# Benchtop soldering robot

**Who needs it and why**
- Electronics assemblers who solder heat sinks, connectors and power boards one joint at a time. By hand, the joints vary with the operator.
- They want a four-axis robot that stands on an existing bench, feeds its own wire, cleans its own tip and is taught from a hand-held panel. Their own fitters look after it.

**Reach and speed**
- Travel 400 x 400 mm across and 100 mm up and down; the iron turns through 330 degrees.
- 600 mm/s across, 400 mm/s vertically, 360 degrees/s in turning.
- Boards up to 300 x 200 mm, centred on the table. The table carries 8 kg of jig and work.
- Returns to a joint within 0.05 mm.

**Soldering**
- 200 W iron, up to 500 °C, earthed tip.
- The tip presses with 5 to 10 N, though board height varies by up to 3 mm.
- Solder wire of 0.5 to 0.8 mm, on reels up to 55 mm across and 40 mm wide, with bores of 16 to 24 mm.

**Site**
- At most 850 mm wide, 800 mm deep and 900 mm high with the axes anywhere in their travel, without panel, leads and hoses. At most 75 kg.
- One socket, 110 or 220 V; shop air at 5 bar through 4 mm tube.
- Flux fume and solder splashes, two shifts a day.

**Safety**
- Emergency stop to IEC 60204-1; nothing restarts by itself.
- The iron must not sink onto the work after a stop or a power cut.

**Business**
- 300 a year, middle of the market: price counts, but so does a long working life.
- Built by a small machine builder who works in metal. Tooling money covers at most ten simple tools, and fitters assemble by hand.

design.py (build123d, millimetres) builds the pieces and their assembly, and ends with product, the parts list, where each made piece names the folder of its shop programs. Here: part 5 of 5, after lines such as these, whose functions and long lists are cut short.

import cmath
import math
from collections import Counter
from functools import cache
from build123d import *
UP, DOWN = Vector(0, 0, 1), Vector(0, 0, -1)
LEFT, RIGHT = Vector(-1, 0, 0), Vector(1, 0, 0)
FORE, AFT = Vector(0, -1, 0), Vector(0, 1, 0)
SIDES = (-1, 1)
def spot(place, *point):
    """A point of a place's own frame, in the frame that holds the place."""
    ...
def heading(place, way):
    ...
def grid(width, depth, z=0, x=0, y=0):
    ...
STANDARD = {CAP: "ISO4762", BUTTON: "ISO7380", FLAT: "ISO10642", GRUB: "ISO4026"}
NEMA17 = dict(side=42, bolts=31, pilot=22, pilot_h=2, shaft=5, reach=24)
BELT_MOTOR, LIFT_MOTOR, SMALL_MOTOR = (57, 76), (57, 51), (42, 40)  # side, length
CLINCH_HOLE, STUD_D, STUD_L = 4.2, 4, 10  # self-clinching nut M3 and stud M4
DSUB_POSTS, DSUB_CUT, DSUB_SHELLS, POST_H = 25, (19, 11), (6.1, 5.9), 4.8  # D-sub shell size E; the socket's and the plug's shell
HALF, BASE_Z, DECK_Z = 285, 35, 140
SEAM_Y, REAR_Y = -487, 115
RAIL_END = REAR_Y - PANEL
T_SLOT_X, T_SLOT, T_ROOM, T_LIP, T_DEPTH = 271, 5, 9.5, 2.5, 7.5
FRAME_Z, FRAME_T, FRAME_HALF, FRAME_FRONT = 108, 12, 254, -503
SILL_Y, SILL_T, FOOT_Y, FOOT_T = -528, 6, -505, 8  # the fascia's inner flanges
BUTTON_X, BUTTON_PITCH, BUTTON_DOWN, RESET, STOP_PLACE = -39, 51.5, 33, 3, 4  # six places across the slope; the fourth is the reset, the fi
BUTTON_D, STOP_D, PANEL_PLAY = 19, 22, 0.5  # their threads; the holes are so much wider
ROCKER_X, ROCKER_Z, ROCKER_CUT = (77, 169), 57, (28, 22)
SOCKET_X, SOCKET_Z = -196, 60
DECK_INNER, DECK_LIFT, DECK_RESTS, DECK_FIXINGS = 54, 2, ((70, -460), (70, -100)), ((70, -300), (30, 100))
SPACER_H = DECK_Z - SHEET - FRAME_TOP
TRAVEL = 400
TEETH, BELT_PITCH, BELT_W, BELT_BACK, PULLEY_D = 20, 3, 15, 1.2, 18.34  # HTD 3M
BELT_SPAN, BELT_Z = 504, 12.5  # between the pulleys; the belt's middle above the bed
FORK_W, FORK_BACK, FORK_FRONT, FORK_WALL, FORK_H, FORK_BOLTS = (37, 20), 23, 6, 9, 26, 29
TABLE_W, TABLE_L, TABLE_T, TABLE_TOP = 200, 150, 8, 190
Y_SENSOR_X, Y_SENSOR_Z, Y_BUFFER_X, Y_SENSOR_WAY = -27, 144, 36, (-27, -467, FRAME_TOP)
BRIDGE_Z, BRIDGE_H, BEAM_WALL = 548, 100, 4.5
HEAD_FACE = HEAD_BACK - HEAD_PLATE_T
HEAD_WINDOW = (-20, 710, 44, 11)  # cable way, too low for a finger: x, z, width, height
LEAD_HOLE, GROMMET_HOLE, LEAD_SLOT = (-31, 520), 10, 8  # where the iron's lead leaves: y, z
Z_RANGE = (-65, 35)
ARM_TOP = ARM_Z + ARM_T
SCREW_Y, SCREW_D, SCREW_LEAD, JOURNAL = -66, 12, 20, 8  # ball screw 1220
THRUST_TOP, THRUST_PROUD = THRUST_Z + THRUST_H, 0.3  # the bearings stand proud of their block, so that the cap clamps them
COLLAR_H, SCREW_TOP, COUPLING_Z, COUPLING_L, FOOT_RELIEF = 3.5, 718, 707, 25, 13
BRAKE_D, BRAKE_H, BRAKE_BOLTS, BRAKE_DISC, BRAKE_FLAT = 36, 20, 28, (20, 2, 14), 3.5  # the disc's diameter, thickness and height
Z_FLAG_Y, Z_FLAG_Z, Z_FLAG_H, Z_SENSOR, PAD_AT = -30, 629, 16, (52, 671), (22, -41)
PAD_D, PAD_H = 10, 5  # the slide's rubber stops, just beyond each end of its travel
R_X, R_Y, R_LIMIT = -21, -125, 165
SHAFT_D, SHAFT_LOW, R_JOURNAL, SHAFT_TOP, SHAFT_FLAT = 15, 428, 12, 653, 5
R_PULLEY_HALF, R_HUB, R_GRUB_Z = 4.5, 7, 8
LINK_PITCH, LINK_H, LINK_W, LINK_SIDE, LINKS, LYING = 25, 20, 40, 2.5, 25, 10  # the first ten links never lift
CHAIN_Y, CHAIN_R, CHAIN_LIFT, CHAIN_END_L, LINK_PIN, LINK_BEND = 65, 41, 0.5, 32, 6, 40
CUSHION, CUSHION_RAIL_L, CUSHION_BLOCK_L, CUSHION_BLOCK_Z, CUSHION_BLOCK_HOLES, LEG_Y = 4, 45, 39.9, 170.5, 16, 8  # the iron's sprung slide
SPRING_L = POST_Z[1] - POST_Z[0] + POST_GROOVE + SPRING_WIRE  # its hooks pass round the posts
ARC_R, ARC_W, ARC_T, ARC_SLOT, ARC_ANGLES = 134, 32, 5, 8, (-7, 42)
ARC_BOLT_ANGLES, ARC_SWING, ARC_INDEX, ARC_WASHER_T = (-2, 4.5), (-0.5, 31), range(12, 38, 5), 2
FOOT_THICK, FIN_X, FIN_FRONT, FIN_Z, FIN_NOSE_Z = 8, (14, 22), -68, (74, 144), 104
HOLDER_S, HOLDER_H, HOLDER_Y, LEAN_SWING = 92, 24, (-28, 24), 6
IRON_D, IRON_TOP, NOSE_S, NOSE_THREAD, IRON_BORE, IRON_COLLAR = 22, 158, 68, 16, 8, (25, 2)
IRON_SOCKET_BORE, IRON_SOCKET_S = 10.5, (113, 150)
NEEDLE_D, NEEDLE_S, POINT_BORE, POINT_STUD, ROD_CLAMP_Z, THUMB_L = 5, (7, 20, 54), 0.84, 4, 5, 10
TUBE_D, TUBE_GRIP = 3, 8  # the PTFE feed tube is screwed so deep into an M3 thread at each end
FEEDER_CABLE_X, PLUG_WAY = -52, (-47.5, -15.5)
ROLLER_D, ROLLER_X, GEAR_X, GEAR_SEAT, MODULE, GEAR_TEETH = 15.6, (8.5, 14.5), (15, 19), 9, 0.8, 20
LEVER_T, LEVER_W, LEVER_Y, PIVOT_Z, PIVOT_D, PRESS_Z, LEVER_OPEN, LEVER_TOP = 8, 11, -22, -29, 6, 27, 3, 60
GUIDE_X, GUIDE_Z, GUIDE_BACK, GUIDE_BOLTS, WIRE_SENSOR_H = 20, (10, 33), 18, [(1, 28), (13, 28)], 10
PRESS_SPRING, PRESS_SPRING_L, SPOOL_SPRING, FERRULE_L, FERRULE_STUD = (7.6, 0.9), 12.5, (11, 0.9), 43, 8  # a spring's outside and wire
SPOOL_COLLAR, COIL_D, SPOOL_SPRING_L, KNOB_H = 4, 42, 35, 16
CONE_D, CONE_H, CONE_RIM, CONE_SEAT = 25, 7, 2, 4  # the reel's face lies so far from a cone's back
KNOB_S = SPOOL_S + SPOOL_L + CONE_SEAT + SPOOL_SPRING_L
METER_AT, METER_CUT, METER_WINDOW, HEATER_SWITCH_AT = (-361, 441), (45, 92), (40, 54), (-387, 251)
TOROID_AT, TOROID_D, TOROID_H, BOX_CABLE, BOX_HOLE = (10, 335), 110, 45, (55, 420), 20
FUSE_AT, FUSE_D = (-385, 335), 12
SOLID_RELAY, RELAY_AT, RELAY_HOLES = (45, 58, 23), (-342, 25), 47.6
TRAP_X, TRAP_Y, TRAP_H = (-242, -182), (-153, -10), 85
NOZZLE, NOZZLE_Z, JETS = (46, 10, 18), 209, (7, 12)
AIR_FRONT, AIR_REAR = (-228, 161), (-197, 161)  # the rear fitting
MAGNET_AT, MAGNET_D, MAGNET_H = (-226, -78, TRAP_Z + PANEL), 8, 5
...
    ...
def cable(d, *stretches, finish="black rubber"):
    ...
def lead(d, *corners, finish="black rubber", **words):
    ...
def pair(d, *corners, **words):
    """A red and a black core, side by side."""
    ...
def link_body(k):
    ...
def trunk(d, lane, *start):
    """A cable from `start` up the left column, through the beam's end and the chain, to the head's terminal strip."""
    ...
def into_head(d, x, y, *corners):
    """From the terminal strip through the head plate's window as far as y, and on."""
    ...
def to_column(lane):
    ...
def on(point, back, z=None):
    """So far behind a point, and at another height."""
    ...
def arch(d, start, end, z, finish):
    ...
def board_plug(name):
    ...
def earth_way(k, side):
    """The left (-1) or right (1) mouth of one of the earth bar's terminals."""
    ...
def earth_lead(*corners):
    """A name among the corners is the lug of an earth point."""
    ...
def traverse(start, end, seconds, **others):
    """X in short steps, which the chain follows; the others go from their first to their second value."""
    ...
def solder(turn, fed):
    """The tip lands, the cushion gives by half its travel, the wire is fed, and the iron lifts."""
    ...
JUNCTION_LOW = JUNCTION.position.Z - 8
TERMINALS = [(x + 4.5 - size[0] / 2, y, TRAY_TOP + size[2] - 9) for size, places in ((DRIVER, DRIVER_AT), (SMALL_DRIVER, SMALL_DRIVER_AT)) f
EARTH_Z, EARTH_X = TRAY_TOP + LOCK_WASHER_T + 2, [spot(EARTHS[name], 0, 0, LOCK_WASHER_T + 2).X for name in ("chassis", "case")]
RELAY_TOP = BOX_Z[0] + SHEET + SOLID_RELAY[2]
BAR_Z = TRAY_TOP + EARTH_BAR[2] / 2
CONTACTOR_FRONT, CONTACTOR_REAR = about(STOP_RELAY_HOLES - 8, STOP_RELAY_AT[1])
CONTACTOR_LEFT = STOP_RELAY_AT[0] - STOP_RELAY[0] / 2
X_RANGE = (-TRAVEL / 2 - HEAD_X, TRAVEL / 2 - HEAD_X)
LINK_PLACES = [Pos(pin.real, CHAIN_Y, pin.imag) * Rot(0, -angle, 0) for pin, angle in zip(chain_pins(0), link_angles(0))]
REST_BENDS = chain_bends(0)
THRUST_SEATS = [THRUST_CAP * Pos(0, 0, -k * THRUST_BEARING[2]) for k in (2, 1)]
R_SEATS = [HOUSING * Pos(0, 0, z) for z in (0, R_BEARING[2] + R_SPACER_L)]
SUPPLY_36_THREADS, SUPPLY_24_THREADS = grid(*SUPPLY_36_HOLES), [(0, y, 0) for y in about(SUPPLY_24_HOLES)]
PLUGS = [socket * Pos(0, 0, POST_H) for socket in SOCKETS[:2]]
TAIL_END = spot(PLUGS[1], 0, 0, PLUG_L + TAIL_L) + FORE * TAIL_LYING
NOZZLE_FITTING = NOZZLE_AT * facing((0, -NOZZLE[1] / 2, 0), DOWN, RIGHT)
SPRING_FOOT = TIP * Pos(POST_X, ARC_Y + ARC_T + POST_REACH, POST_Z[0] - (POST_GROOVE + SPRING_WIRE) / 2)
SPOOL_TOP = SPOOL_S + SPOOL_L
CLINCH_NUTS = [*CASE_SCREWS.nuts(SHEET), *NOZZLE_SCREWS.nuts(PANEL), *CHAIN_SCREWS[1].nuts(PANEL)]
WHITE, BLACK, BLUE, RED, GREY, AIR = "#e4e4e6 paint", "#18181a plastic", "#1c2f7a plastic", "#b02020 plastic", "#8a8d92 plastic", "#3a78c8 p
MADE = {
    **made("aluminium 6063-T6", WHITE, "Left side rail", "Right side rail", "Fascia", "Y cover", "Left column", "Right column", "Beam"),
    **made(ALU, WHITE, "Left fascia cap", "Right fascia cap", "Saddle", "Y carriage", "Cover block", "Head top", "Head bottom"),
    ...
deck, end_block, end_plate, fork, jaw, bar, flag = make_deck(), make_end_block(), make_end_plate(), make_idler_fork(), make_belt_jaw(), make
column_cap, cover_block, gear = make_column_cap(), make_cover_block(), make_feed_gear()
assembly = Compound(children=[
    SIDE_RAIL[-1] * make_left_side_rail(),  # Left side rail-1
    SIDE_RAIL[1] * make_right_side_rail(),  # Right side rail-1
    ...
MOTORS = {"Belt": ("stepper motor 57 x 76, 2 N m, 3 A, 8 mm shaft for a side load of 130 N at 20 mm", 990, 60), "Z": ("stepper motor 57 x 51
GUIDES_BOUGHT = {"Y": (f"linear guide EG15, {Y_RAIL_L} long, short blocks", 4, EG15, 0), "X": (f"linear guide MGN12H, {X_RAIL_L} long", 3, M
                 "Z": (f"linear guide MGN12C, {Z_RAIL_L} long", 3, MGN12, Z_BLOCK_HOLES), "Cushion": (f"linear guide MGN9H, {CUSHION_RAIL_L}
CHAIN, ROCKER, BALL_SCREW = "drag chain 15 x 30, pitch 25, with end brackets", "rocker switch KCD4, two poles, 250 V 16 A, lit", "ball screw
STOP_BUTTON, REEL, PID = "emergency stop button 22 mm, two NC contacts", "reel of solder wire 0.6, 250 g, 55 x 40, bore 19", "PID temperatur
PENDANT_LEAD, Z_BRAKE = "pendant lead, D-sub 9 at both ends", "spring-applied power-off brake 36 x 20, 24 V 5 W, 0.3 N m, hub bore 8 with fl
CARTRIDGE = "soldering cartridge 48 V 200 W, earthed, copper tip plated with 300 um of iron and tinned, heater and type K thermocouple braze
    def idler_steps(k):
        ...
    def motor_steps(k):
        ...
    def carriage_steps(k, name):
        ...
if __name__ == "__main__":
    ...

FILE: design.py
    def column_steps(side):
        name, out = f"{SIDE_NAME[side]} column", RIGHT * side
        column_group = built(name, out, 60, put(one(name)), put([f"Buffer-{3 + SIDES.index(side)}"], -out, 20))
        return [press(COLUMN_DOWELS[side]), *column_group, bond(COLUMN_SCREWS[side]), drive(COLUMN_SCREWS[side])]

    def socket_steps(k):
        way = heading(SOCKETS[k], UP)
        return [put([f"Socket-{k + 1}"], -way, 12), put(each("Jack post", 2 * k + 2, 2 * k + 1), way, 15)]

    def plug_steps(k):
        way = heading(SOCKETS[k], UP)
        return [put([f"Plug-{k + 1}"], way, 20), put(each("Plug screw", 2 * k + 2, 2 * k + 1), way, 30)]

    def bulkhead_steps(k):
        way = heading(BULKHEADS[k], UP)
        return [put([f"Bulkhead-{k + 1}"], way, 25), put([f"Bulkhead nut-{k + 1}"], -way, 20)]

    def earth_steps(name):
        k, way = list(EARTHS).index(name) + 1, heading(EARTHS[name], UP)
        lug = [put([f"Lock washer-{k}"], way, 12), put([f"Earth lug-{k}"], way, 12)]
        return [put([f"Stud-{k}"], -way, 12), *lug, put([f"Stud nut-{k}"], way, 12)] if name in EARTH_STUDS else [*lug, drive(EARTH_SCREWS[name])]

    def carried(body):
        return [name for screws in Screws.patterns if screws.body == body for name in screws.names]

    slope, iron, needle, spindle, face = [heading(place, UP) for place in (SLOPE_FACE, IRON, NEEDLE, SPINDLE, PENDANT)]
    product = {
        "name": "Waterun S515 benchtop soldering robot",
        "yearly": 300,
        "pieces": {
            **MADE,
            **{screws.name: {"bought": f"{STANDARD[screws.kind]} M{screws.d}x{screws.length}"} for screws in Screws.patterns},
            **{name: {"bought": size} for name, size in {
                "Standoff": f"STANDOFF M4x{STANDOFF_H}", "Bulkhead nut": "ISO4035 M8x1", "Spindle nut": "ISO7040 M6", "Stud nut": "ISO10511 M4", "Panel nut": "ISO4032 M3",
                "Stud": f"STUD M{STUD_D}x{STUD_L}", "Clinch nut": "CLINCH M3", "Magnet": f"MAGNET {MAGNET_D}x{MAGNET_H}",
                **{name: f"ISO2338 {d}x{length}" for name, (d, length) in DOWEL_SIZES.items()}, "Stop pin": "ISO2338 4x16", "Pad": f"FOOT {PAD_D}x{PAD_H}", "Shell screw": "TAPPING 2.9x9.5"}.items()},

            **{f"{race} ring {size}": {"bought": f"BEARING {size}"} for race in ("Inner", "Outer") for size in (685, 688, 6001)},
            **{f"{race} ring 708": bought("angular-contact ball bearing 708, 8 x 22 x 7", "bearing steel 100Cr6", "steel") for race in ("Inner", "Outer")},
            **{f"{use} stator": bought(name, "steel", "#202022 paint", case, tappings(3, grid(NEMA17["bolts"], NEMA17["bolts"]), DOWN, 5) if use == "Small" else None) for use, (name, case, _) in MOTORS.items()},
            **{f"{use} rotor": bought(name, "steel", "steel", shaft) for use, (name, _, shaft) in MOTORS.items()},
            **{f"{axis} rail": bought(name, "steel", "steel") for axis, (name, *_) in GUIDES_BOUGHT.items()},
            **{f"{axis} block": bought(name, "steel", "steel", None, tappings(d, block_threads(size, along), DOWN, size["thread"])) for axis, (name, d, size, along) in GUIDES_BOUGHT.items()},
            "Pulley": bought("timing pulley HTD 3M, 20 teeth, bore 8", "aluminium", "aluminium", None, [thread(False, 4, (4, 0, -BELT_Z), (9, 0, -BELT_Z))]),
            "Idler": bought("timing idler HTD 3M, 20 teeth, bored 11 at both ends", "aluminium", "aluminium"),
            "Idler pin": bought(f"dowel pin 5 g6 x {FORK_H}, hardened and ground", "steel", "steel"),
            "Belt": bought("timing belt HTD 3M x 15, steel cord, cut to 356 teeth", "rubber", "black rubber"),
            "Small pulley": bought("timing pulley GT2, 20 teeth, bore 5", "aluminium", "aluminium", None, [thread(False, 3, (2.5, 0, -R_GRUB_Z), (8, 0, -R_GRUB_Z))]),
            "Large pulley": bought("timing pulley GT2, 60 teeth, bore 12", "aluminium", "aluminium", None, [thread(False, 4, (0, -6, R_GRUB_Z), (0, -12, R_GRUB_Z))]),
            "R belt": bought("timing belt GT2, 180 x 6", "rubber", "black rubber"),
            "Shim": bought("shim ring 5 x 7 x 0.5", "steel", "steel"),
            "Ball screw": bought(BALL_SCREW, "steel", "steel", None, [thread(True, JOURNAL, THRUST_TOP + 2, COUPLING_Z - 1, 1)]),
            "Ball nut": bought(BALL_SCREW, "steel", "steel"),
            "Screw locknut": bought("square bearing locknut M8 x 1, 14 x 6.5, with locking screw", "steel", "blackened steel", None, [thread(False, JOURNAL, 0, 6.5, 1)]),
            "Shaft locknut": bought("square bearing locknut M12 x 1, 19 x 8, with locking screw", "steel", "blackened steel", None, [thread(False, R_JOURNAL, 0, 8, 1)]),
            "Wave spring": bought("bearing preload wave spring 22 x 28, free height 3.3, 65 N at 2", "spring steel", "steel", 1),
            "Coupling": bought("disc coupling 20 x 25, bores 6 and 8", "aluminium", "aluminium", None, [thread(False, 4, (0, -r, z), (0, -10, z)) for r, z in ((3, 5), (4, COUPLING_L - 5))]),
            "Brake body": bought(Z_BRAKE, "steel", "blackened steel", 95),
            "Brake hub": bought(Z_BRAKE, "steel", "steel", 15),
            "Stop post": bought("grooved spring anchor post M4, long", "steel", "steel", None, [thread(True, 4, 0, -7)]),
            "Spring post": bought("grooved spring anchor post M4, short", "steel", "steel", None, [thread(True, 4, 0, -ARC_T)]),
            "Washer": bought("heavy washer DIN 7349 M5, 15 x 2", "steel", "zinc steel"),
            "Buffer": bought("rubber buffer 16 x 25, 70 Shore A, stud M4", "rubber", "black rubber", None, [thread(True, 4, 0, -8)]),
            "Foot": bought("rubber machine foot 40, stud M8", "rubber", "black rubber", 60, [thread(True, 8, 0, 14)]),
            "Deck spacer": bought("hexagon spacer M3 x 18.5, male and female", "brass", "brass", None, [thread(True, 3, 0, -6), thread(False, 3, SPACER_H, SPACER_H - 6)]),
            "Board spacer": bought("hexagon spacer M3 x 8, male and female", "brass", "brass", None, [thread(True, 3, 0, -6), thread(False, 3, BOARD_UP, BOARD_UP - 6)]),
            "Jack post": bought("D-sub jack post M3", "brass", "nickel", None, [thread(True, 3, 0, -6), thread(False, 3, POST_H, 1)]),
            "Slot nut": bought("T-slot nut M4, slot 5", "steel", "zinc steel", None, [thread(False, 4, T_LIP - 0.5, -4.5)]),
            "Thumb screw": bought("knurled thumb screw M3 x 10", "stainless steel", "stainless steel", None, [thread(True, 3, 0, -THUMB_L)]),
            "Roller axle": bought("shoulder screw 5 x 12, M4", "steel", "steel", None, [thread(True, 4, 0, -7)]),
            **{name: bought(CHAIN, "PA6-GF30", BLACK) for name in ("Fixed chain end", "Chain link", "Moving chain end")},
            "Grommet": bought("rubber cord grip for a 4 mm lead, hole 10", "rubber", "black rubber"),
            "Feeder grommet": bought("rubber grommet 5 x 8, for a wall of 6", "rubber", "black rubber"),
            "Controller grommet": bought("rubber grommet 16 x 20", "rubber", "black rubber"),
            "Liner": bought("oval rubber sleeve grommet 46 x 34, for a wall of 28", "rubber", "black rubber"),
            "Gland": {"bought": "GLAND M12", "finish": BLACK},
            "Heater": bought(CARTRIDGE, "stainless steel", "stainless steel", 20),
            "Tip": bought(CARTRIDGE, "copper", "nickel"),
            "Iron socket": bought("socket for a soldering cartridge, five poles, 6 A", "PPS-GF40", BLACK, 5),
            "Needle point": bought("solder feed needle point, gauge 18, M3", "stainless steel", "stainless steel", None, [thread(True, TUBE_D, NEEDLE_S[1], NEEDLE_S[1] + POINT_STUD)]),
            "Drawer knob": bought("knob 12 x 13, M3", "aluminium", "#1a1a1a paint", None, [thread(False, 3, 0, 7)]),
            "Spool": bought(REEL, "PS", "#1f8a32 plastic"),
            "Solder coil": bought(REEL, "tin", "#b9bcc0 paint", 250),
            "Home sensor": bought("slotted optical sensor 24 V, slot 5", "PC", BLACK, 4),
            "Y sensor": bought("flat inductive sensor 24 V, range 2.5", "PBT-GF30", BLACK, 4),
            "Wire sensor": bought("wire-end sensor 24 V", "PC", "#8a4a22 plastic", 5),
            "Jam sensor": bought("wire-jam sensor 24 V", "aluminium", "aluminium", 8, [thread(False, 6, -WIRE_SENSOR_H, FERRULE_STUD + 0.6 - WIRE_SENSOR_H)]),
            "Feeder socket": bought("motor connector with its plug, four poles", "PA6", "#f2f2ee plastic"),
            "Terminal strip": bought("plug-in terminal strip, 26 poles in two rows, 6 A", "PA6", "#2f9a55 plastic", 25),
            "Motor supply": bought("power supply 110/220 V to 36 V 9.7 A, 350 W", "aluminium", "aluminium", 760, tappings(4, SUPPLY_36_THREADS, UP, SUPPLY_THREAD)),
            "Logic supply": bought("power supply 110/220 V to 24 V 3.2 A, 75 W", "aluminium", "aluminium", 300, tappings(3, SUPPLY_24_THREADS, UP, SUPPLY_THREAD)),
            "Large driver": bought("stepper driver 20-50 V 4.2 A", "aluminium", "#202022 paint", 260),
            "Small driver": bought("stepper driver 20-50 V 2.2 A", "aluminium", "#202022 paint", 100),
            "Stop relay": bought("mini contactor, coil 24 V DC, four poles and two auxiliary contacts, 16 A at 36 V DC and 230 V AC", "PA6", "#8c9096 plastic", 225),
            "Earth bar": bought("earth bar, six screw terminals", "brass", "brass"),
            "Air valve": bought("solenoid valve 2/2, 24 V 2 W, 7 bar", "aluminium", "#4d5560 paint", 60),
            "Regulator": bought("air regulator, panel mounted, 0 to 7 bar", "aluminium", "#202022 paint", 70, [thread(True, 18, 0, 9, 1.5)]),
            "Regulator nut": bought("panel nut M18 x 1.5", "steel", "zinc steel", None, [thread(False, 18, 0, 4, 1.5)]),
            "Bulkhead": bought("push-in bulkhead union for 4 mm tube, M8 x 1", "brass", "nickel", None, [thread(True, 8, 0, -12, 1)]),
            "Nozzle fitting": bought("push-in fitting for 4 mm tube, M5, with gasket", "brass", "nickel", None, [thread(True, 5, 0, -4)]),
            "Lock washer": bought("toothed lock washer DIN 6797 A M4", "steel", "steel"),
            **{f"Contact washer M{d}": bought(f"serrated contact washer M{d}", "steel", "steel") for d in CONTACT_WASHER_D},
            "Earth lug": bought("ring terminal M4", "copper", "nickel"),
            "Mains inlet": bought("mains inlet IEC C14 with fuse 6.3 A and filter", "PA6", BLACK, 55),
            "Fan": bought("fan 60 x 15, 24 V 2 W", "PBT-GF30", BLACK, 30),
            "Button": bought("stainless push button 19 mm, two NO contacts, 24 V", "stainless steel", "stainless steel", 22, [thread(True, BUTTON_D, 0, -16, 1)]),
            "Button nut": bought("panel nut M19 x 1", "brass", "nickel", None, [thread(False, BUTTON_D, 0, 3, 1)]),
            "Stop switch": bought(STOP_BUTTON, "PA6", "#b8babd plastic", 25, [thread(True, STOP_D, 1, -16, 1)]),
            "Stop mushroom": bought(STOP_BUTTON, "PC", "#d0141e plastic"),
            "Stop nut": bought("panel nut M22 x 1", "PA6", BLACK, None, [thread(False, STOP_D, 0, 5, 1)]),
            "Stop ring": bought("stop legend ring 22 mm", "ABS", "#f0d020 plastic"),
            "Switch housing": bought(ROCKER, "PA6", BLACK, 12),
            "Heater switch housing": bought(ROCKER, "PA6", BLACK, 12),
            "Green rocker": bought(ROCKER, "PC", "#0c8a46 plastic"),
            "Red rocker": bought(ROCKER, "PC", "#a01820 plastic"),
            "Socket": bought("D-sub socket, nine poles, with M3 inserts", "steel", "nickel", 9, tappings(3, [(x, 0, 0) for x in about(DSUB_POSTS)], DOWN, 4.5)),
            "Plug": bought(PENDANT_LEAD, "PVC", BLUE, 14),
            "Plug screw": bought("D-sub thumb screw M3", "PVC", BLUE, 2, [thread(True, 3, 1 - PLUG_WING, -PLUG_WING - 3)]),
            "Lead tail": bought(PENDANT_LEAD, "PVC", "#e8782a plastic"),
            "Temperature controller": bought(PID, "ABS", BLACK, 220),
            "Controller window": bought(PID, "PC", "#3c3e42 plastic"),
            "Transformer": bought("toroidal transformer 110/220 V to 48 V, 200 VA, with thermal fuse", "steel", "#3a3530 plastic", 1900),
            "Fuse holder": bought("panel fuse holder 5 x 20, with fuse T 5 A", "PA6", BLACK, 8, [thread(True, FUSE_D, 0, -9, 1)]),
            "Fuse nut": bought("panel nut M12 x 1", "PA6", BLACK, None, [thread(False, FUSE_D, 0, 3, 1)]),
            "Heater relay": bought("solid-state relay 25 A", "PA6", BLACK, 110),
            "Display": bought("LCD module 3.5 inch, 320 x 240, 5 V", "glass", "#2c3436 plastic", 35),
        },
        # Buttons, rockers and the stop's mushroom move as they are sold; the needle's rod, swivel and eye are set by their thumb screws; the springs
        # lie loose on their pins; belts travel with their wheels. Each is listed with the body that carries it
        "bodies": {
            "frame": [],
            "table": [*one("Y carriage", "Saddle", "Table", "Belt jaw", "Belt bar", "Home flag"), *each("Y block", 4), *SADDLE_DOWELS.names, *carried("table")],
            "head": [
                *one("X carriage", "Head plate", "Head bottom", "Head top", "Head cover", "Hood", "Grommet", "Terminal strip", "Chain shelf", "Moving chain end", "Z rail", "Thrust block", "Thrust cap",
                     "Outer ring 688", "Z motor plate", "Z stator", "Brake body", "Feeder bracket", "Feeder grommet", "Feeder plate", "Feeder body", "Feeder front", "Feeder socket", "Lever pivot", "Pressure screw",
                     "Pressure spring", "Inlet guide", "Outlet guide", "Wire sensor", "Jam sensor", "Ferrule", "Spool arm", "Spool spindle", "Spindle nut", "Spool spring", "Spool knob"),
                "Belt jaw-2", "Belt bar-2", "Home flag-2", "Home sensor-2", "Small stator-2", *each("X block", 4), *HEAD_DOWELS.names, *THRUST_DOWELS.names, *MOTOR_PLATE_DOWELS.names,
                *each("Pad", 2), *each("Outer ring 708", 2), *each("Clinch nut", 8, 7), *carried("head")],
            "slide": [*one("Z slide", "Z arm", "Z flag", "Ball nut", "R housing", "Wave spring", "Stop pin", "Small stator", "R belt"), "Home sensor-3", *each("Z block", 2),
                      *each("Outer ring 6001", 2), *carried("slide")],
            "shaft": [*one("R shaft", "Inner spacer", "Top spacer", "R flag", "Large pulley", "Shaft locknut", "Shaft clamp", "Cushion rail", "Stop post", "Cushion spring"), *each("Inner ring 6001", 2), *carried("shaft")],
            "arc": [*one("Arc bracket", "Cushion block", "Spring post"), *carried("arc")],
            "arc slide": [*one("Arc slide"), *each("Washer", 2), *carried("arc slide")],
            "iron": [*one("Iron holder", "Iron body", "Iron socket", "Gland", "Heater", "Tip", "Iron sleeve", "Sleeve nut", "Needle rod", "Needle swivel", "Needle eye", "Needle", "Needle point"),
                     *each("Thumb screw", 3), *HOLDER_DOWELS.names, *carried("iron")],
            **{f"{axis} rotor": [f"Belt rotor-{k}", f"Pulley-{k}", *carried(f"{axis} rotor")] for k, axis in enumerate("YX", 1)},
            **{f"{axis} idler": [f"Idler-{k}", *each("Outer ring 685", 2 * k, 2 * k - 1)] for k, axis in enumerate("YX", 1)},
            "Z screw": [*one("Ball screw", "Screw collar", "Screw locknut", "Coupling", "Z rotor", "Inner ring 688", "Brake hub"), *each("Inner ring 708", 2), *carried("Z screw")],
            "R rotor": [*one("Small rotor", "Small pulley"), *carried("R rotor")],
            "feed rotor": ["Small rotor-2", *one("Drive roller", "Feed gear"), *carried("feed rotor")],
            "lever": one("Pinch lever", "Roller axle"),
            "pinch roller": ["Pinch roller-1", "Feed gear-2"],
            "spool": [*one("Spool", "Solder coil"), *each("Brake washer", 2)],
            **{link_body(k): [f"Chain link-{k + 1}"] for k in range(LYING, LINKS)},
        },
        "joins": [
            *[[name, "Floor-1", "press"] for name in each("Standoff", len(STANDOFFS))],
            *[[name, f"{sheet}-1", "press"] for name, sheet in zip(each("Stud", 6), ("Tray", "Rear panel", "Controller chassis", "Controller case", "Controller chassis", "Controller chassis"))],
            *[[name, f"{sheet}-1", "press"] for name, sheet in zip(each("Clinch nut", 8), ["Controller chassis"] * 4 + ["Cleaner box"] * 2 + ["Chain shelf"] * 2)],
            *[[name, pins.host, "press"] for pins in Dowels.patterns for name in pins.names],
            *[[f"Idler pin-{k}", f"Idler fork-{k}", "press"] for k in (1, 2)],
            *[[f"Outer ring 685-{k}", f"Idler-{(k + 1) // 2}", "press"] for k in range(1, 5)],
            *[[name, "Fascia-1", "snap"] for name in each("Switch housing", 2)],
            *[[name, "Controller case-1", "snap"] for name in one("Heater switch housing", "Temperature controller")],
            *[[f"Chain link-{k}", f"Chain link-{k + 1}", "linked"] for k in range(1, LYING)],  # hinged like the others, but they never leave the beam
            ["Stop pin-1", "Z arm-1", "press"], ["Outer ring 688-1", "Head bottom-1", "press"], ["Outer ring 6001-1", "R housing-1", "press"],
            ["Feed gear-1", "Drive roller-1", "press"], ["Feed gear-2", "Pinch roller-1", "press"],
            ["Shaft clamp-1", "R shaft-1", "clamp"], ["Iron holder-1", "Iron body-1", "clamp"],
            ["Pad-1", "Head bottom-1", "glue"], ["Pad-2", "Thrust block-1", "glue"], ["Display-1", "Pendant front-1", "glue"],
            ["Magnet-1", "Cleaner plate-1", "glue"], ["Dross drawer-1", "Magnet-1", "magnet"],
        ],
        "joints": [
            slide("Y", "frame", "table", Y_BLOCKS[0], AFT, (0, TRAVEL)),
            slide("X", "frame", "head", X_BLOCKS[0], RIGHT, X_RANGE),
            slide("Z", "head", "slide", Z_BLOCKS[0], UP, Z_RANGE),
            hinge("R", "slide", "shaft", R_SEATS[0], range=[-R_LIMIT, R_LIMIT]),
            slide("cushion", "shaft", "arc", CUSHION_BLOCK, UP, (0, CUSHION)),
            hinge("side lean", "arc", "arc slide", ARC, AFT, range=list(ARC_SWING), holds_by=one("Arc slide", "Arc bracket")),
            hinge("fore lean", "arc slide", "iron", TIP * Pos(FIN_X[0], 0, 0), RIGHT, range=[-LEAN_SWING, LEAN_SWING], holds_by=one("Iron holder", "Arc slide")),
            hinge("feed", "head", "feed rotor", FEED_MOTOR),
            *[hinge(f"{axis} motor", "frame", f"{axis} rotor", place) for axis, place in zip("YX", BELT_MOTORS)],
            *[hinge(f"{axis} idler", "frame", f"{axis} idler", bed * Pos(0, 0, BELT_Z)) for axis, bed in zip("YX", BEDS)],
            hinge("Z motor", "head", "Z screw", THRUST_SEATS[1]),
            hinge("R motor", "slide", "R rotor", R_MOTOR),
            hinge("lever", "head", "lever", PIVOT * Pos(0, 0, LEVER_T / 2), range=[0, 2.7]),
            hinge("pinch roller", "lever", "pinch roller", PINCH_AXIS * Pos(0, 0, GEAR_X[0])),
            hinge("spool", "head", "spool", SPINDLE * Pos(0, 0, SPOOL_TOP / 2), holds_by=one("Brake washer", "Spool spindle")),
            *[hinge(link_body(k), link_body(k - 1), link_body(k), LINK_PLACES[k], FORE, range=[-rest, LINK_BEND - rest], limp=True) for k, rest in zip(range(LYING, LINKS), REST_BENDS)],
        ],
        "loops": [{"between": [link_body(LINKS - 1), "head"], "at": list(CHAIN_ENDS[1].position), "axis": list(FORE)}],
        "couples": [
            # The jaw is no wheel: it is clamped to one strand of the belt, and goes 60 a turn
            *[{"follows": f"{axis} motor", "drive": axis, "ratio": 360 / (TEETH * BELT_PITCH), "between": [f"Pulley-{k}", f"Belt jaw-{k}"], "belt": f"Belt-{k}"} for k, axis in enumerate("YX", 1)],
            *[{"follows": f"{axis} idler", "drive": f"{axis} motor", "between": [f"Idler-{k}", f"Pulley-{k}"], "belt": f"Belt-{k}"} for k, axis in enumerate("YX", 1)],
            {"follows": "Z motor", "drive": "Z", "ratio": -360 / SCREW_LEAD, "between": one("Ball screw", "Ball nut"), "unit": True},
            {"follows": "R motor", "drive": "R", "between": one("Small pulley", "Large pulley"), "belt": "R belt-1"},
            {"follows": "pinch roller", "drive": "feed", "ratio": -1, "between": ["Feed gear-2", "Feed gear-1"]},
        ],
        "stops": [{"joint": "lever", "at": 0, "between": one("Pinch lever", "Inlet guide")}, *[{"joint": "cushion", "at": at, "between": one("Arc bracket", "Stop post")} for at in (0, CUSHION)]],
        "springs": [
            {"copy": "Cushion spring-1", "from": ["shaft", list(SPRING_FOOT.position)], "to": ["arc", list(spot(SPRING_FOOT, 0, 0, SPRING_L))]},
            {"copy": "Pressure spring-1", "from": ["lever", list(spot(PRESS, 0, 0, LEVER_W))], "to": ["head", list(spot(PRESS, 0, 0, LEVER_W + PRESS_SPRING_L))]},
            {"copy": "Spool spring-1", "from": ["spool", list(spot(SPINDLE, 0, 0, SPOOL_TOP + CONE_SEAT))], "to": ["head", list(spot(SPINDLE, 0, 0, KNOB_S))]},
        ],
        "drives": [
            *[{"joint": axis, "by": [f"Belt stator-{k}", f"Belt rotor-{k}"], "rated": 100, "peak": 200, "speed": 600} for k, axis in enumerate("YX", 1)],
            {"joint": "Z", "by": one("Z stator", "Z rotor"), "rated": 140, "peak": 280, "speed": 400, "brake": True},
            {"joint": "R", "by": one("Small stator", "Small rotor"), "rated": 0.6, "peak": 1.2, "speed": 360},
            {"joint": "feed", "by": ["Small stator-2", "Small rotor-2"], "rated": 0.2, "peak": 0.4, "speed": 375},
        ],
        "tools": [{"on": "Table-1", "at": list(spot(TABLE, 0, 0, TABLE_T)), "payload_kg": 8}, {"on": "Tip-1", "at": list(TIP.position), "payload_kg": 0.5}],
        "carries": [{"on": ["Table-1"], "newtons": 80}],
        # Mains, 110/220 V, fused 6.3 A at the inlet: red rocker, then both supplies; through the green rocker, two poles of the stop contactor and the controller's own rocker,
        #   the iron's temperature controller, whose alarm contact feeds the transformer and drops it if the tip runs away.
        # Earth: inlet to the earth bar, and from a terminal each to tray, rear panel, frame plate and fascia and up the left column to the controller's chassis; on to its case, and in
        #   the iron's lead to the cartridge. Rails, columns, beam, decks and floor are bonded by serrated washers that cut through the coat.
        # 36 V 9.7 A from the motor supply, through the contactor's other two poles, to five drivers: Y, X (3 A) and Z (2.8 A) on the large ones, R and feed (1.5 A) on the small ones.
        #   They bear 50 V, so the rail has 14 V of room for what the axes return as they brake.
        # 24 V 3.2 A from the logic supply to the motion board, and from it to four home sensors, two wire sensors, five buttons, valve, fan, Z brake and the contactor's coil.
        #   5 V from the board to the drivers' inputs and the pendant.
        # Stop: the coil is in series with one contact of the stop button, and holds itself by an auxiliary contact, which the reset button bridges: drives and heater stay off until it is
        #   pressed. The other auxiliary contact feeds the brake's output, so a stop or a power cut holds Z. The button's second contact grounds an input of the board, which shuts the valve.
        # 48 V AC 4.2 A from the transformer, through a 5 A fuse and the solid-state relay, to the socket of the 200 W cartridge; its thermocouple returns to the controller in the same cable.
        # Five cables run through the chain to the head's terminal strip: Z motor, R motor, feed motor, sensors with brake, and iron. The iron's lead is silicone, the cleaner's hoses PTFE.
        # The iron's lead hangs 385 free and the feed tube 600, which lets the iron go right down and turn 165 degrees each way at any lean
        "cables": [
            lead(6, (INLET_X, 75, 80), (INLET_X, 45, 80), (238, 5, 75), (238, -455, 75), (176, -495, ROCKER_Z), (176, SWITCH_BACK, ROCKER_Z)),
            lead(5, (163, SWITCH_BACK, ROCKER_Z), (163, -485, ROCKER_Z), (40, -470, 62), (40, -375.5, 62)),
            lead(5, (163, SWITCH_BACK, 63), (163, -504, 63), (73, -484, 70), (73, -262, 70), (45, -240, 63), (45, -213.5, 63)),
            lead(5, (163, SWITCH_BACK, 51), (163, -508, 51), (83, -508, 51), (83, SWITCH_BACK, 51)),
            lead(5, (71, SWITCH_BACK, ROCKER_Z), (71, -505, ROCKER_Z), (105, -468, 86), (205, -468, 86), (205, CONTACTOR_FRONT, 86)),
            lead(5, (205, CONTACTOR_REAR, 86), (205, -350, 86), (205, -300, 100), (205, 0, 100), (-170, 0, 100), *to_column(-10), (RISER_X, *BOX_CABLE), (-399, *BOX_CABLE),
                 (-399, BOX_CABLE[0], HEATER_SWITCH_AT[1]), (-392, 0, HEATER_SWITCH_AT[1]), (-392, -28, HEATER_SWITCH_AT[1])),
            earth_lead(earth_way(5, 1), (218, earth_way(5, 1)[1], BAR_Z), (218, 30, 56), (INLET_X, 55, 62), (INLET_X, 75, 62)),
            earth_lead(earth_way(4, -1), (150, earth_way(4, -1)[1], BAR_Z), (150, 50, 58), (150, RAIL_END - 2.5, 58), "rear panel"),
            earth_lead(earth_way(3, -1), (125, earth_way(3, -1)[1], BAR_Z), (100, EARTH_AT[1], EARTH_Z), "tray"),
            earth_lead(earth_way(2, -1), (115, earth_way(2, -1)[1], BAR_Z), (115, -29, FRAME_Z - 2.5), (100, EARTH_AT[1], FRAME_Z - 2.5), "frame plate"),
            earth_lead(earth_way(0, 1), (226, earth_way(0, 1)[1], BAR_Z), (246, -80, 60), (246, -470, 60), (210, -507, BASE_Z + SILL_T + 2.5), "fascia"),
            earth_lead("chassis", (EARTH_X[0], 25, 400), (-338, 50.5, 396), (-338, 50.5, 417), (-303, 50.5, 417), (-303, 47.5, 84), (-215, 47.5, 84), (-170, -7, 100), (130, -7, 100),
                       (172, -37, 100), (172, earth_way(1, -1)[1], BAR_Z), earth_way(1, -1)),
            earth_lead("chassis", (EARTH_X[0], 25, 404), (EARTH_X[0], 46, 404), (EARTH_X[1], 46, 404), (EARTH_X[1], 25, 404), "case"),
            lead(4, (-20, -213.5, 62), (-20, -240, 62), (10, -262, 94), (182, -350, 94), (182, CONTACTOR_REAR, 94), finish=RED),
            lead(4, (CONTACTOR_LEFT, TERMINALS[0][1] - 30, 92), on(TERMINALS[0], -30, 92), on(TERMINALS[0], -30), finish=RED),
            *[arch(3, on(a, -22), on(b, -30 if k < 2 else -16), 88, RED) for k, (a, b) in enumerate(zip(TERMINALS, TERMINALS[1:]))],
            arch(3, (-20, -382, TRAY_TOP + TERMINAL_Z), board_plug("supply"), 94, RED),
            *[arch(3, board_plug(axis), on(terminal, 0), 84 + 3 * k, GREY) for k, (axis, terminal) in enumerate(zip(("Y", "X", "Z", "R", "feed"), TERMINALS))],
            lead(5, on(TERMINALS[0], 25), on(TERMINALS[0], 25, 97), (0, 2, 96), (0, 2, 60), (0, BELT_MOTORS[0].position.Y - BELT_MOTOR[0] / 2, 60)),
            lead(5, on(TERMINALS[1], 25), on(TERMINALS[1], 25, 98), (-150, 20, 98), *to_column(19), (RISER_X, CHAIN_Y + 19, BRIDGE_Z), (BELT_MOTORS[1].position.X - BELT_MOTOR[0] / 2, CHAIN_Y + 19, BRIDGE_Z)),
            *[trunk(5, lane, start, on(start, 0, 96), (-160, 10 + lane, 96), *to_column(lane))
              for lane, start in zip((11.4, 5.7, 0, -5.7), (*[on(terminal, 18) for terminal in TERMINALS[2:]], board_plug("head")))],
            trunk(5, -11.4, (RELAY_AT[0], 38, RELAY_TOP), (RELAY_AT[0], 38, 268), (-372, 48, 290), (-372, BOX_CABLE[0] - 1.4, BOX_CABLE[1] + 5), (RISER_X, BOX_CABLE[0] - 1.4, BOX_CABLE[1] + 5)),
            lead(3, (-228.5, 32, 607), (-250, 32, 607), (-266, 51, 607), (-266, 51, BRIDGE_Z), (RISER_X, 51, BRIDGE_Z), (RISER_X, 51, 78), (-210, 51, 78), (-210, -300, 78), on(board_plug("X home"), 0, 78), board_plug("X home"), finish=GREY),
            lead(3, on(Y_SENSOR_WAY, 0, Y_SENSOR_Z), on(Y_SENSOR_WAY, 0, 96), on(board_plug("Y home"), 0, 96), board_plug("Y home"), finish=GREY),
            *[lead(2.5, spot(place, 0, 0, -30), spot(place, 0, 0, -43), (place.position.X, -490, 91), on(board_plug("buttons"), 2.5 * k - 5, 91), on(board_plug("buttons"), 2.5 * k - 5), finish=GREY) for k, place in enumerate(BUTTONS)],
            *pair(2, spot(STOP, 0, 0, -44), spot(STOP, 0, 0, -58), (192, -485, 76), (192, CONTACTOR_FRONT, 76)),
            lead(2.5, spot(BUTTONS[RESET], 4, 0, -30), spot(BUTTONS[RESET], 4, 0, -48), (180, -475, 68), (180, CONTACTOR_FRONT, 68), finish=GREY),
            lead(3, board_plug("relay"), on(board_plug("relay"), 0, 98), (150, -400, 98), (CONTACTOR_LEFT, -400, 98), finish=GREY),
            *pair(1.6, board_plug("fan"), on(board_plug("fan"), 0, 92), (FAN_X, 20, 92), (FAN_X, 60, REAR_Z), (FAN_X, RAIL_END - FAN_T, REAR_Z)),
            *pair(1.6, board_plug("valve"), on(board_plug("valve"), 0, 80), (VALVE_AT[0], -200, 80), (VALVE_AT[0], VALVE_AT[1] - 8, 80)),
            lead(4, spot(SOCKETS[0], 0, 0, -11.5), (SOCKET_X, -500, SOCKET_Z), (SOCKET_X, -465, 80), on(board_plug("pendant"), 0, 80), board_plug("pendant"), finish=GREY),
            lead(4, spot(SOCKETS[2], 0, 0, -12), (IO_X, 30, REAR_Z), (-130, -20, 84), on(board_plug("signals"), 0, 84), board_plug("signals"), finish=GREY),
            lead(4, (-392, -28, 258), (-392, 0, 258), (-392, 0, 370), (-375, 50, 385), (-375, 50, 440), (-375, 30, 440)),
            lead(3, (-346, 30, 415), (-346, 42, 415), (-346, 42, 379.5)),
            lead(3, (-356.5, 25, FUSE_AT[1]), (FUSE_AT[0], 25, FUSE_AT[1]), spot(FUSE, 0, 0, -26), finish=RED),
            lead(3, (FUSE_AT[0], 50, FUSE_AT[1] - 5.5), (FUSE_AT[0], 50, 300), (-380, 12, 266), (-335, 12, 266), (-335, 12, RELAY_TOP), finish=RED),
            lead(3, (-365, 30, 460), (-365, 60, 460), (-365, 60, 275), (-352, 40, 265), (-352, 40, RELAY_TOP), finish=GREY),
            lead(2.5, (-355, 30, 450), (-355, BOX_CABLE[0] - 1.4, 450), (-355, BOX_CABLE[0] - 1.4, BOX_CABLE[1] + 5), finish="#2f9a55 plastic"),
            cable(4, into_head(4, -20, -46, (-45, SCREW_Y, HEAD_WINDOW[1]), (-45, SCREW_Y, 785), (-LIFT_MOTOR[0] / 2, SCREW_Y, 785))),
            cable(4, into_head(4, -14, -46, (45, -54, HEAD_WINDOW[1]), (45, -54, 540), (45, -84, 540), (45, -84, 555)),
                  laid(4, (40, -84, 568), (38, -84, 585), (38, R_Y + SMALL_MOTOR[0] / 2, 585), body="slide", frame=HEAD)),
            cable(3, into_head(3, -8, -40, (53, -48, HEAD_WINDOW[1]), (53, -48, 530), (36, -62, 530), (36, -62, 545)),
                  laid(3, (36, -62, 615), (36, -62, 645), (22, -92, 645), (R_X, -90, 645), (R_X, -90, ARM_TOP + 12), body="slide", frame=HEAD), finish=GREY),
            cable(3, into_head(3, -3, -35, (30, -36, 720), (Z_SENSOR[0], -56, 720), (Z_SENSOR[0], -56, Z_SENSOR[1]), (Z_SENSOR[0], HEAD_FACE - 12, Z_SENSOR[1])), finish=GREY),
            cable(3, into_head(3, -26, -40, (-55, -48, HEAD_WINDOW[1]), (-55, -42, 530), (-42, SCREW_Y, 500), (-BRAKE_D / 2, SCREW_Y, 500)), finish=GREY),
            *[lead(2, spot(FEEDER, x, -31, -22), spot(FEEDER, x, -31, PLUG_WAY[1]), spot(FEEDER, x, -12, PLUG_WAY[1]), spot(FEEDER, -45, 0, 0)) for x in about(2.4, PLUG_WAY[0])],
            lead(4, (-168, -5, JUNCTION_LOW), (-168, -5, 728), (-150, 14, 700), (-114, 14, 700), (-114, -36, 700), (-106, -46, 700), body="head"),
            lead(2.5, (-48, -46, 661), (-48, 20, 661), (-150, 20, 680), (-174, 8, 720), (-174, -2, JUNCTION_LOW), body="head", finish=GREY),
            lead(2.5, (-48, -46, 740), (-48, -24, 740), (-48, -8, 690), (-70, 22, 672), (-150, 22, 686), (-178, 10, 720), (-178, -2, JUNCTION_LOW), body="head", finish=GREY),
            cable(4, into_head(4, -32, -33, (-44, LEAD_HOLE[0], 680), (-44, *LEAD_HOLE), (-62, *LEAD_HOLE)),
                  free("head", ((-282, -66, 500), (-4, -8, -5))), free("slide", ((-291, -216, 468), (1, -9, -4)), ((-261, -258, 445), (10, 0, -1))), free("iron", ((-225, -218, 446), (2, 10, -2))),
                  *[hung("iron", IRON * Pos(0, 0, s), DOWN) for s in (IRON_TOP + 22, IRON_SOCKET_S[1])]),
            cable(TUBE_D, *[hung("head", FERRULE * Pos(0, 0, s)) for s in (FERRULE_L - TUBE_GRIP, FERRULE_L + 10)], free("head", ((-36, -150, 507), (0, -7, -7))), free("slide", ((-55, -265, 442), (-3, -8, -5)), ((-108, -312, 394), (-8, -1, -6))),
                  free("iron", ((-184, -258, 336), (-4, 8, -5))), *[hung("iron", NEEDLE * Pos(0, 0, s), DOWN) for s in (NEEDLE_S[2] + 8, NEEDLE_S[2] - TUBE_GRIP)], finish="#f4f4f0 plastic"),

            cable(0.6, free("head", (spot(SPINDLE, COIL_D / 2 + 0.4, 0, SPOOL_TOP - 8), (0, -5, -7)), ((-51.5, -24, 752), (0, -9, -2))), hung("head", WIRE_SENSORS[1] * Pos(0, 0, WIRE_SENSOR_H), DOWN),
                  hung("head", FERRULE * Pos(0, 0, FERRULE_L - TUBE_GRIP)), finish="steel"),
            cable(0.6, *[hung("iron", NEEDLE * Pos(0, 0, s), DOWN) for s in (NEEDLE_S[2] - TUBE_GRIP, 2.5)], finish="steel"),
            lead(4, (AIR_X[1], REAR_Y - 12, REAR_Z), (AIR_X[1], 84, REAR_Z), (REGULATOR_X - 15, 84, REAR_Z), finish=AIR),
            lead(4, (REGULATOR_X, RAIL_END - 44, REAR_Z), (REGULATOR_X, 25, REAR_Z), (VALVE_AT[0], -10, 60), (VALVE_AT[0], VALVE_AT[1] + 8, 60), finish=AIR),
            lead(4, (VALVE_AT[0] + 12, VALVE_AT[1], 60), (-150, VALVE_AT[1], 60), (-150, 20, 60), (AIR_X[0], 60, REAR_Z), (AIR_X[0], REAR_Y - 12, REAR_Z), finish=AIR),
            lead(4, (AIR_X[0], REAR_Y + 4, REAR_Z), (AIR_X[0], 145, REAR_Z), (-126, 145, 146), (-140, 112, 146), (AIR_REAR[0], 34, AIR_REAR[1] - 6), (AIR_REAR[0], 14, AIR_REAR[1]), (AIR_REAR[0], TRAP_Y[1] + 4, AIR_REAR[1])),
            lead(4, (AIR_REAR[0], TRAP_Y[1] - 12, AIR_REAR[1]), (AIR_REAR[0], -108, AIR_REAR[1]), (AIR_FRONT[0], -126, AIR_FRONT[1]), (AIR_FRONT[0], TRAP_Y[0] + 12, AIR_FRONT[1])),
            cable(4, hung("frame", BULKHEADS[0] * Pos(0, 0, 4)), hung("frame", BULKHEADS[0] * Pos(0, 0, 14)), free("frame", ((-224, -183, 166), (3, -3, 6)), ((-215, -168, 183), (2, 8, 4))),
                  *[hung("frame", NOZZLE_FITTING * Pos(0, 0, s), DOWN) for s in (12, 4)], finish="#f4f4f0 plastic"),
            cable(LEAD_D, hung("frame", PLUGS[0] * Pos(0, 0, PLUG_L)), free("frame", ((SOCKET_X, -612, 44), (0, -4, -9)), ((-232, -640, LEAD_D / 2), (-9, -3, 0)), ((-345, -640, LEAD_D / 2), LEFT), (TAIL_END, AFT))),
            *pair(2, (0, -PENDANT_L / 2 + SHELL + 10, PENDANT_SOCKET_Z), (0, PENDANT_PLUGS["lead"], PENDANT_SOCKET_Z), (0, PENDANT_PLUGS["lead"], KEYPAD_Z - BOARD_T), frame=PENDANT),
            lead(2, (0, PENDANT_PLUGS["screen"], KEYPAD_Z - BOARD_T), (0, PENDANT_PLUGS["screen"], -8), (0, 45, -8), (0, 45, FRONT_H - SHELL - DISPLAY[2]), frame=PENDANT, finish=GREY),
        ],
        "order": [  # the tensioning screws are only started as each fork goes in, and drawn up once the carriage holds the belt's ends
            put(one("Left side rail", "Right side rail")),
            *built("floor", DOWN, 90, put(one("Floor")), put(each("Standoff", len(STANDOFFS)), DOWN, 20),
                   built("tray", UP, 30, put(one("Tray")), earth_steps("tray"), put(one("Motor supply", "Logic supply")), drive(SUPPLY_SCREWS), drive(LOGIC_SCREWS),
                         put([*each("Large driver", 3), *each("Small driver", 2), *one("Stop relay", "Air valve", "Earth bar")]), drive(UNIT_SCREWS),
                         put(each("Board spacer", 4)), put(one("Motion board")), drive(BOARD_SCREWS)),
                   drive(TRAY_SCREWS)),
            bond(FLOOR_SCREWS), drive(FLOOR_SCREWS), put(each("Foot", 4), DOWN, 30), put(each("Slot nut", 2), AFT, 270), *[press(pins) for pins in FRAME_DOWELS.values()],
            *built("bed", UP, 130, put(one("Frame plate")), earth_steps("frame plate"), put(each("Y rail", 2)), drive(Y_RAIL_SCREWS), put(each("Y block", 4), FORE, 160), motor_steps(0),
                   built("front end", UP, 60, put(one("End block")), put(one("Buffer"), AFT, 20)), built("rear end", UP, 60, put(["End block-2"]), put(["Buffer-2"], FORE, 20)), drive(END_BLOCK_SCREWS),
                   idler_steps(0), put(each("Deck spacer", len(DECK_SPACERS)), UP, 30),
                   built("fascia", FORE, 110, put(one("Fascia")), earth_steps("fascia"), put(each("Button", 5), slope, 40), put(each("Button nut", 5), -slope, 35), put(one("Stop ring"), slope, 10),
                         put(one("Stop switch", "Stop mushroom"), slope, 55), put(one("Stop nut"), -slope, 45), put([*each("Switch housing", 2), *one("Green rocker", "Red rocker")], FORE, 30), socket_steps(0)),
                   drive(FASCIA_SCREWS)),
            bond(FRAME_SCREWS), drive(FRAME_SCREWS), drive(SILL_SCREWS), put(one("Left fascia cap"), LEFT), put(one("Right fascia cap"), RIGHT), *[drive(screws) for screws in CAP_SCREWS.values()],
            *carriage_steps(0, "Y carriage"), drive(Y_BLOCK_SCREWS), press(SADDLE_DOWELS), put(one("Y sensor"), FORE, 30), drive(SENSOR_SCREWS[0]),
            put(one("Y cover")), put(one("End plate"), FORE, 20), put(["End plate-2"], AFT, 20), *[drive(screws) for screws in END_PLATE_SCREWS],
            put(one("Saddle")), drive(SADDLE_SCREWS), put(one("Table")), drive(TABLE_SCREWS),
            *column_steps(-1), put(one("Liner"), RIGHT, 40),
            *built("bridge", RIGHT, 60, put(one("Beam")), *[press(pins) for pins in BEAM_DOWELS.values()], put(each("X rail", 2), FORE, 30), drive(X_RAIL_SCREWS), put(each("X block", 4), LEFT, 180), motor_steps(1),
                   put(one("Home sensor"), UP, 20), drive(SENSOR_SCREWS[1]), put(one("Motor lid"), AFT, 20), drive(LID_SCREWS)),
            bond(BEAM_SCREWS[-1]), drive(BEAM_SCREWS[-1]), *column_steps(1), bond(BEAM_SCREWS[1]), drive(BEAM_SCREWS[1]), *idler_steps(1), put(each("Column cap", 2)), drive(COLUMN_CAP_SCREWS),
            *carriage_steps(1, "X carriage"), drive(X_BLOCK_SCREWS), press(HEAD_DOWELS), put(each("Cover block", 2), FORE), put(one("Bridge cover"), FORE), drive(BRIDGE_COVER_SCREWS),
            *built("head plate", FORE, 60, put(one("Head plate")), put(one("Z rail"), FORE), drive(Z_RAIL_SCREWS), put(["Home sensor-2"], FORE, 20), drive(SENSOR_SCREWS[2]),
                   put(one("Terminal strip"), AFT, 20), drive(JUNCTION_SCREWS)),
            drive(HEAD_SCREWS),
            *built("slide", DOWN, 180, put(one("Z slide")), put(each("Z block", 2), AFT, 20), drive(Z_BLOCK_SCREWS), put(one("Z flag"), RIGHT, 20), drive(Z_FLAG_SCREWS),
                   put(one("Z arm"), FORE), drive(ARM_SCREWS), put(one("Stop pin", "Ball nut"), UP, 40), drive(NUT_SCREWS),
                   built("spindle", DOWN, 60, put(one("R housing")), put(bearing(6001), DOWN), put(one("R shaft"), DOWN, 100), put(one("Inner spacer", "Wave spring"), UP, 100), put(bearing(6001, 2))),
                   drive(HOUSING_SCREWS), put(one("Top spacer")), put(one("R flag")), put(["Home sensor-3"], UP, 20), drive(SENSOR_SCREWS[3]), put(one("Large pulley")), put(one("Shaft locknut")), drive(R_PULLEY_SCREWS[1]),
                   built("R motor", DOWN, 60, put(one("Small stator", "Small rotor")), put(one("Small pulley")), drive(R_PULLEY_SCREWS[0])), drive(R_MOTOR_SCREWS), in_place("wound", one("R belt"))),
            put(one("Ball screw"), UP, 240),
            *built("thrust block", UP, 130, put(one("Thrust block")), put(bearing(708)), put(bearing(708, 2)), put(one("Thrust cap")), drive(THRUST_CAP_SCREWS), put(["Pad-2"], DOWN, 10)),
            put(THRUST_DOWELS.names, AFT, 20), drive(THRUST_SCREWS), put(one("Screw collar")), put(one("Screw locknut")), put(one("Coupling")), press(MOTOR_PLATE_DOWELS), put(one("Z motor plate"), FORE, 70), drive(MOTOR_PLATE_SCREWS),
            put(one("Z stator", "Z rotor"), UP, 90), drive(Z_MOTOR_SCREWS), drive(COUPLING_SCREWS),
            *built("head bottom", DOWN, 100, put(one("Head bottom")), put(bearing(688)), put(one("Pad"), UP, 10), put(one("Brake body", "Brake hub"), UP, 30), drive(BRAKE_SCREWS)), drive(BOTTOM_SCREWS),
            *built("shelf", AFT, 20, put(one("Chain shelf")), put(each("Clinch nut", 8, 7), DOWN, 10)), drive(SHELF_SCREWS), put(one("Fixed chain end", "Moving chain end")), *[drive(screws) for screws in CHAIN_SCREWS],
            *[in_place("opened", each("Chain link", LINKS)[k::2]) for k in (0, 1)],  # each link's cheeks spring over the pins of the next
            put(one("Head top")), drive(TOP_SCREWS), *built("head cover", FORE, 220, put(one("Head cover")), put(one("Grommet"), AFT, 30)), *[drive(screws) for screws in HEAD_COVER_SCREWS.values()],
            put(one("Hood"), AFT, 20), drive(HOOD_SCREWS), put(one("Feeder bracket"), AFT, 20), drive(FEEDER_BRACKET_SCREWS), put(one("Feeder grommet"), AFT, 20),
            *built("feeder", FORE, 220, put(one("Feeder body")), put(["Small stator-2", "Small rotor-2"], LEFT, 90), drive(FEED_MOTOR_SCREWS),
                   built("drive roller", RIGHT, 30, put(one("Drive roller")), put(one("Feed gear"), RIGHT, 10)), drive(ROLLER_SCREW), put(one("Inlet guide", "Outlet guide"), RIGHT, 30),
                   *[drive(screws) for screws in GUIDE_SCREWS.values()], put(one("Wire sensor"), UP, 20), put(one("Jam sensor"), DOWN, 30), *[drive(screws) for screws in WIRE_SENSOR_SCREWS.values()],
                   put(one("Ferrule"), DOWN, 30),
                   built("lever", FORE, 40, put(one("Pinch lever")), built("pinch roller", RIGHT, 20, put(one("Pinch roller")), put(["Feed gear-2"], RIGHT, 10)), put(one("Roller axle"), RIGHT, 30)),
                   put(one("Lever pivot"), RIGHT, 40), put(one("Feeder socket"), FORE, 20), drive(PLUG_SCREW), put(one("Feeder front"), FORE, 20), drive(FRONT_SCREWS),
                   put(one("Pressure spring"), FORE, 20), put(one("Pressure screw"), FORE, 40), put(one("Feeder plate"), AFT, 20), drive(BODY_SCREWS),
                   built("spool arm", AFT, 120, put(one("Spool arm")), put(one("Spool spindle"), spindle, 20), put(one("Spindle nut"), -spindle, 20)), drive(SPOOL_ARM_SCREWS)),
            drive(FEEDER_PLATE_SCREWS), put(one("Brake washer"), spindle, 110), put(one("Spool", "Solder coil"), spindle, 110), *[put([name], spindle, 70) for name in ("Brake washer-2", "Spool spring-1", "Spool knob-1")],
            *built("iron mount", DOWN, 30, put(one("Shaft clamp")), put(one("Cushion rail"), AFT, 20), drive(CUSHION_RAIL_SCREWS), put(one("Cushion block"), DOWN), put(one("Arc bracket"), AFT, 20), drive(ARC_SCREWS),
                   put(one("Stop post", "Spring post"), AFT, 30), put(one("Cushion spring"), AFT, 20), put(one("Arc slide"), FORE), *[put([name], AFT, 10) for name in each("Washer", 2)], drive(ARC_SLIDE_SCREWS),
                   built("iron", LEFT, 60, put(one("Iron holder")), press(HOLDER_DOWELS), put(one("Iron body"), iron), drive(PINCH_SCREW), put(one("Iron socket"), iron), put(one("Gland"), iron, 20),
                         put(one("Heater", "Tip"), -iron, 70), *[put(one(name), -iron, 70) for name in ("Iron sleeve", "Sleeve nut")], put(one("Needle rod"), iron, 100),
                         built("swivel", -iron, 20, put(one("Needle swivel")), put(one("Needle eye"), RIGHT, 20), built("needle", needle, 60, put(one("Needle")), put(one("Needle point"), -needle, 10)),
                               put(["Thumb screw-3"], LEFT, 20)),
                         put(each("Thumb screw", 2), LEFT, 20)),
                   drive(HOLDER_SCREWS)),
            drive(CLAMP_SET_SCREW), drive(CLAMP_SCREW), put(one("Hatch"), RIGHT, 20), drive(HATCH_SCREWS),
            *built("chassis", LEFT, 60, put(one("Controller chassis")), put(each("Clinch nut", 4), RIGHT, 10), put(each("Stud", 6, 5), DOWN, 12), earth_steps("chassis"),
                   put(one("Controller grommet"), LEFT, 10), put(one("Heater relay"), UP, 30), put(each("Stud nut", 6, 5), UP, 25)),
            drive(BOX_SCREWS), put(one("Transformer"), LEFT, 110), drive(TOROID_SCREW),
            *built("case", LEFT, 120, put(one("Controller case")), earth_steps("case"), put(one("Fuse holder"), AFT, 30), put(one("Fuse nut"), FORE, 30),
                   put(one("Temperature controller", "Controller window"), FORE, 100), put(["Heater switch housing-1", "Red rocker-2"], FORE, 30)), drive(CASE_SCREWS),
            *built("rear panel", AFT, 80, put(one("Rear panel")), earth_steps("rear panel"), put(one("Mains inlet"), AFT), drive(INLET_SCREWS), put(one("Fan", "Regulator"), FORE), drive(FAN_SCREWS),
                   put(each("Panel nut", 6), FORE, 10), put(one("Regulator nut"), AFT, 30), socket_steps(2), bulkhead_steps(2), bulkhead_steps(3)),
            drive(REAR_SCREWS), *plug_steps(0),
            {"put": each("Deck", 2), "path": [list(UP * (DECK_LIFT - 0.2)), list(AFT * 620)]}, bond(DECK_SCREWS), drive(DECK_SCREWS),  # last, when the base has been wired from above
            *built("cleaner", FORE, 170, put(one("Cleaner plate")), built("trap", UP, 20, put(one("Cleaner box")), put(each("Clinch nut", 6, 5), AFT, 10)), drive(TRAP_SCREWS), put(one("Magnet"), UP, 10),
                   bulkhead_steps(0), bulkhead_steps(1), put(one("Air nozzle"), FORE, 20), drive(NOZZLE_SCREWS), put(one("Nozzle fitting"), DOWN, 10)),
            drive(CLEANER_SCREWS), *built("drawer", LEFT, 60, put(one("Dross drawer")), put(one("Drawer knob"), LEFT, 20), drive(KNOB_SCREW)),
            *built("pendant", UP, 60, put(one("Pendant front")), put(one("Display", "Keymat"), -face, 30), put(one("Pendant board"), -face, 30),
                   built("pendant back", -face, 40, put(one("Pendant back")), socket_steps(1)), put(each("Shell screw", 6), -face, 30),
                   put(["Plug-2", "Lead tail-1"], heading(SOCKETS[1], UP), 20), plug_steps(1)[1]),
        ],
        "show": [
            {"move": {"Z": 20}, "seconds": 0.3},
            *traverse(0, 150, 1.2, Y=(0, 240), R=(0, 45)), *solder(45, 90),
            *traverse(150, 225, 0.6, Y=(240, 310)), *solder(-90, 180),
            *traverse(225, 0, 1.6, Y=(310, 0), R=(-90, 0), Z=(-20, 20)),
            {"move": {"Z": -29}, "seconds": 0.3}, {"move": {"Z": 0}, "seconds": 0.3},
        ],
        "spec": {"size": [720, 700, 810], "grams": 66000, "volts": 220, "watts": 500, "hot": {"Tip-1": 500, "Heater-1": 500, "Heater relay-1": 70},
                 "flows": [{"of": "air", "bar": 5, "in": list(spot(NOZZLE_FITTING, 0, 0, 10)), "out": list(spot(NOZZLE_AT, 0, -1, JETS[1])), "bore": 1.5}]},
    }
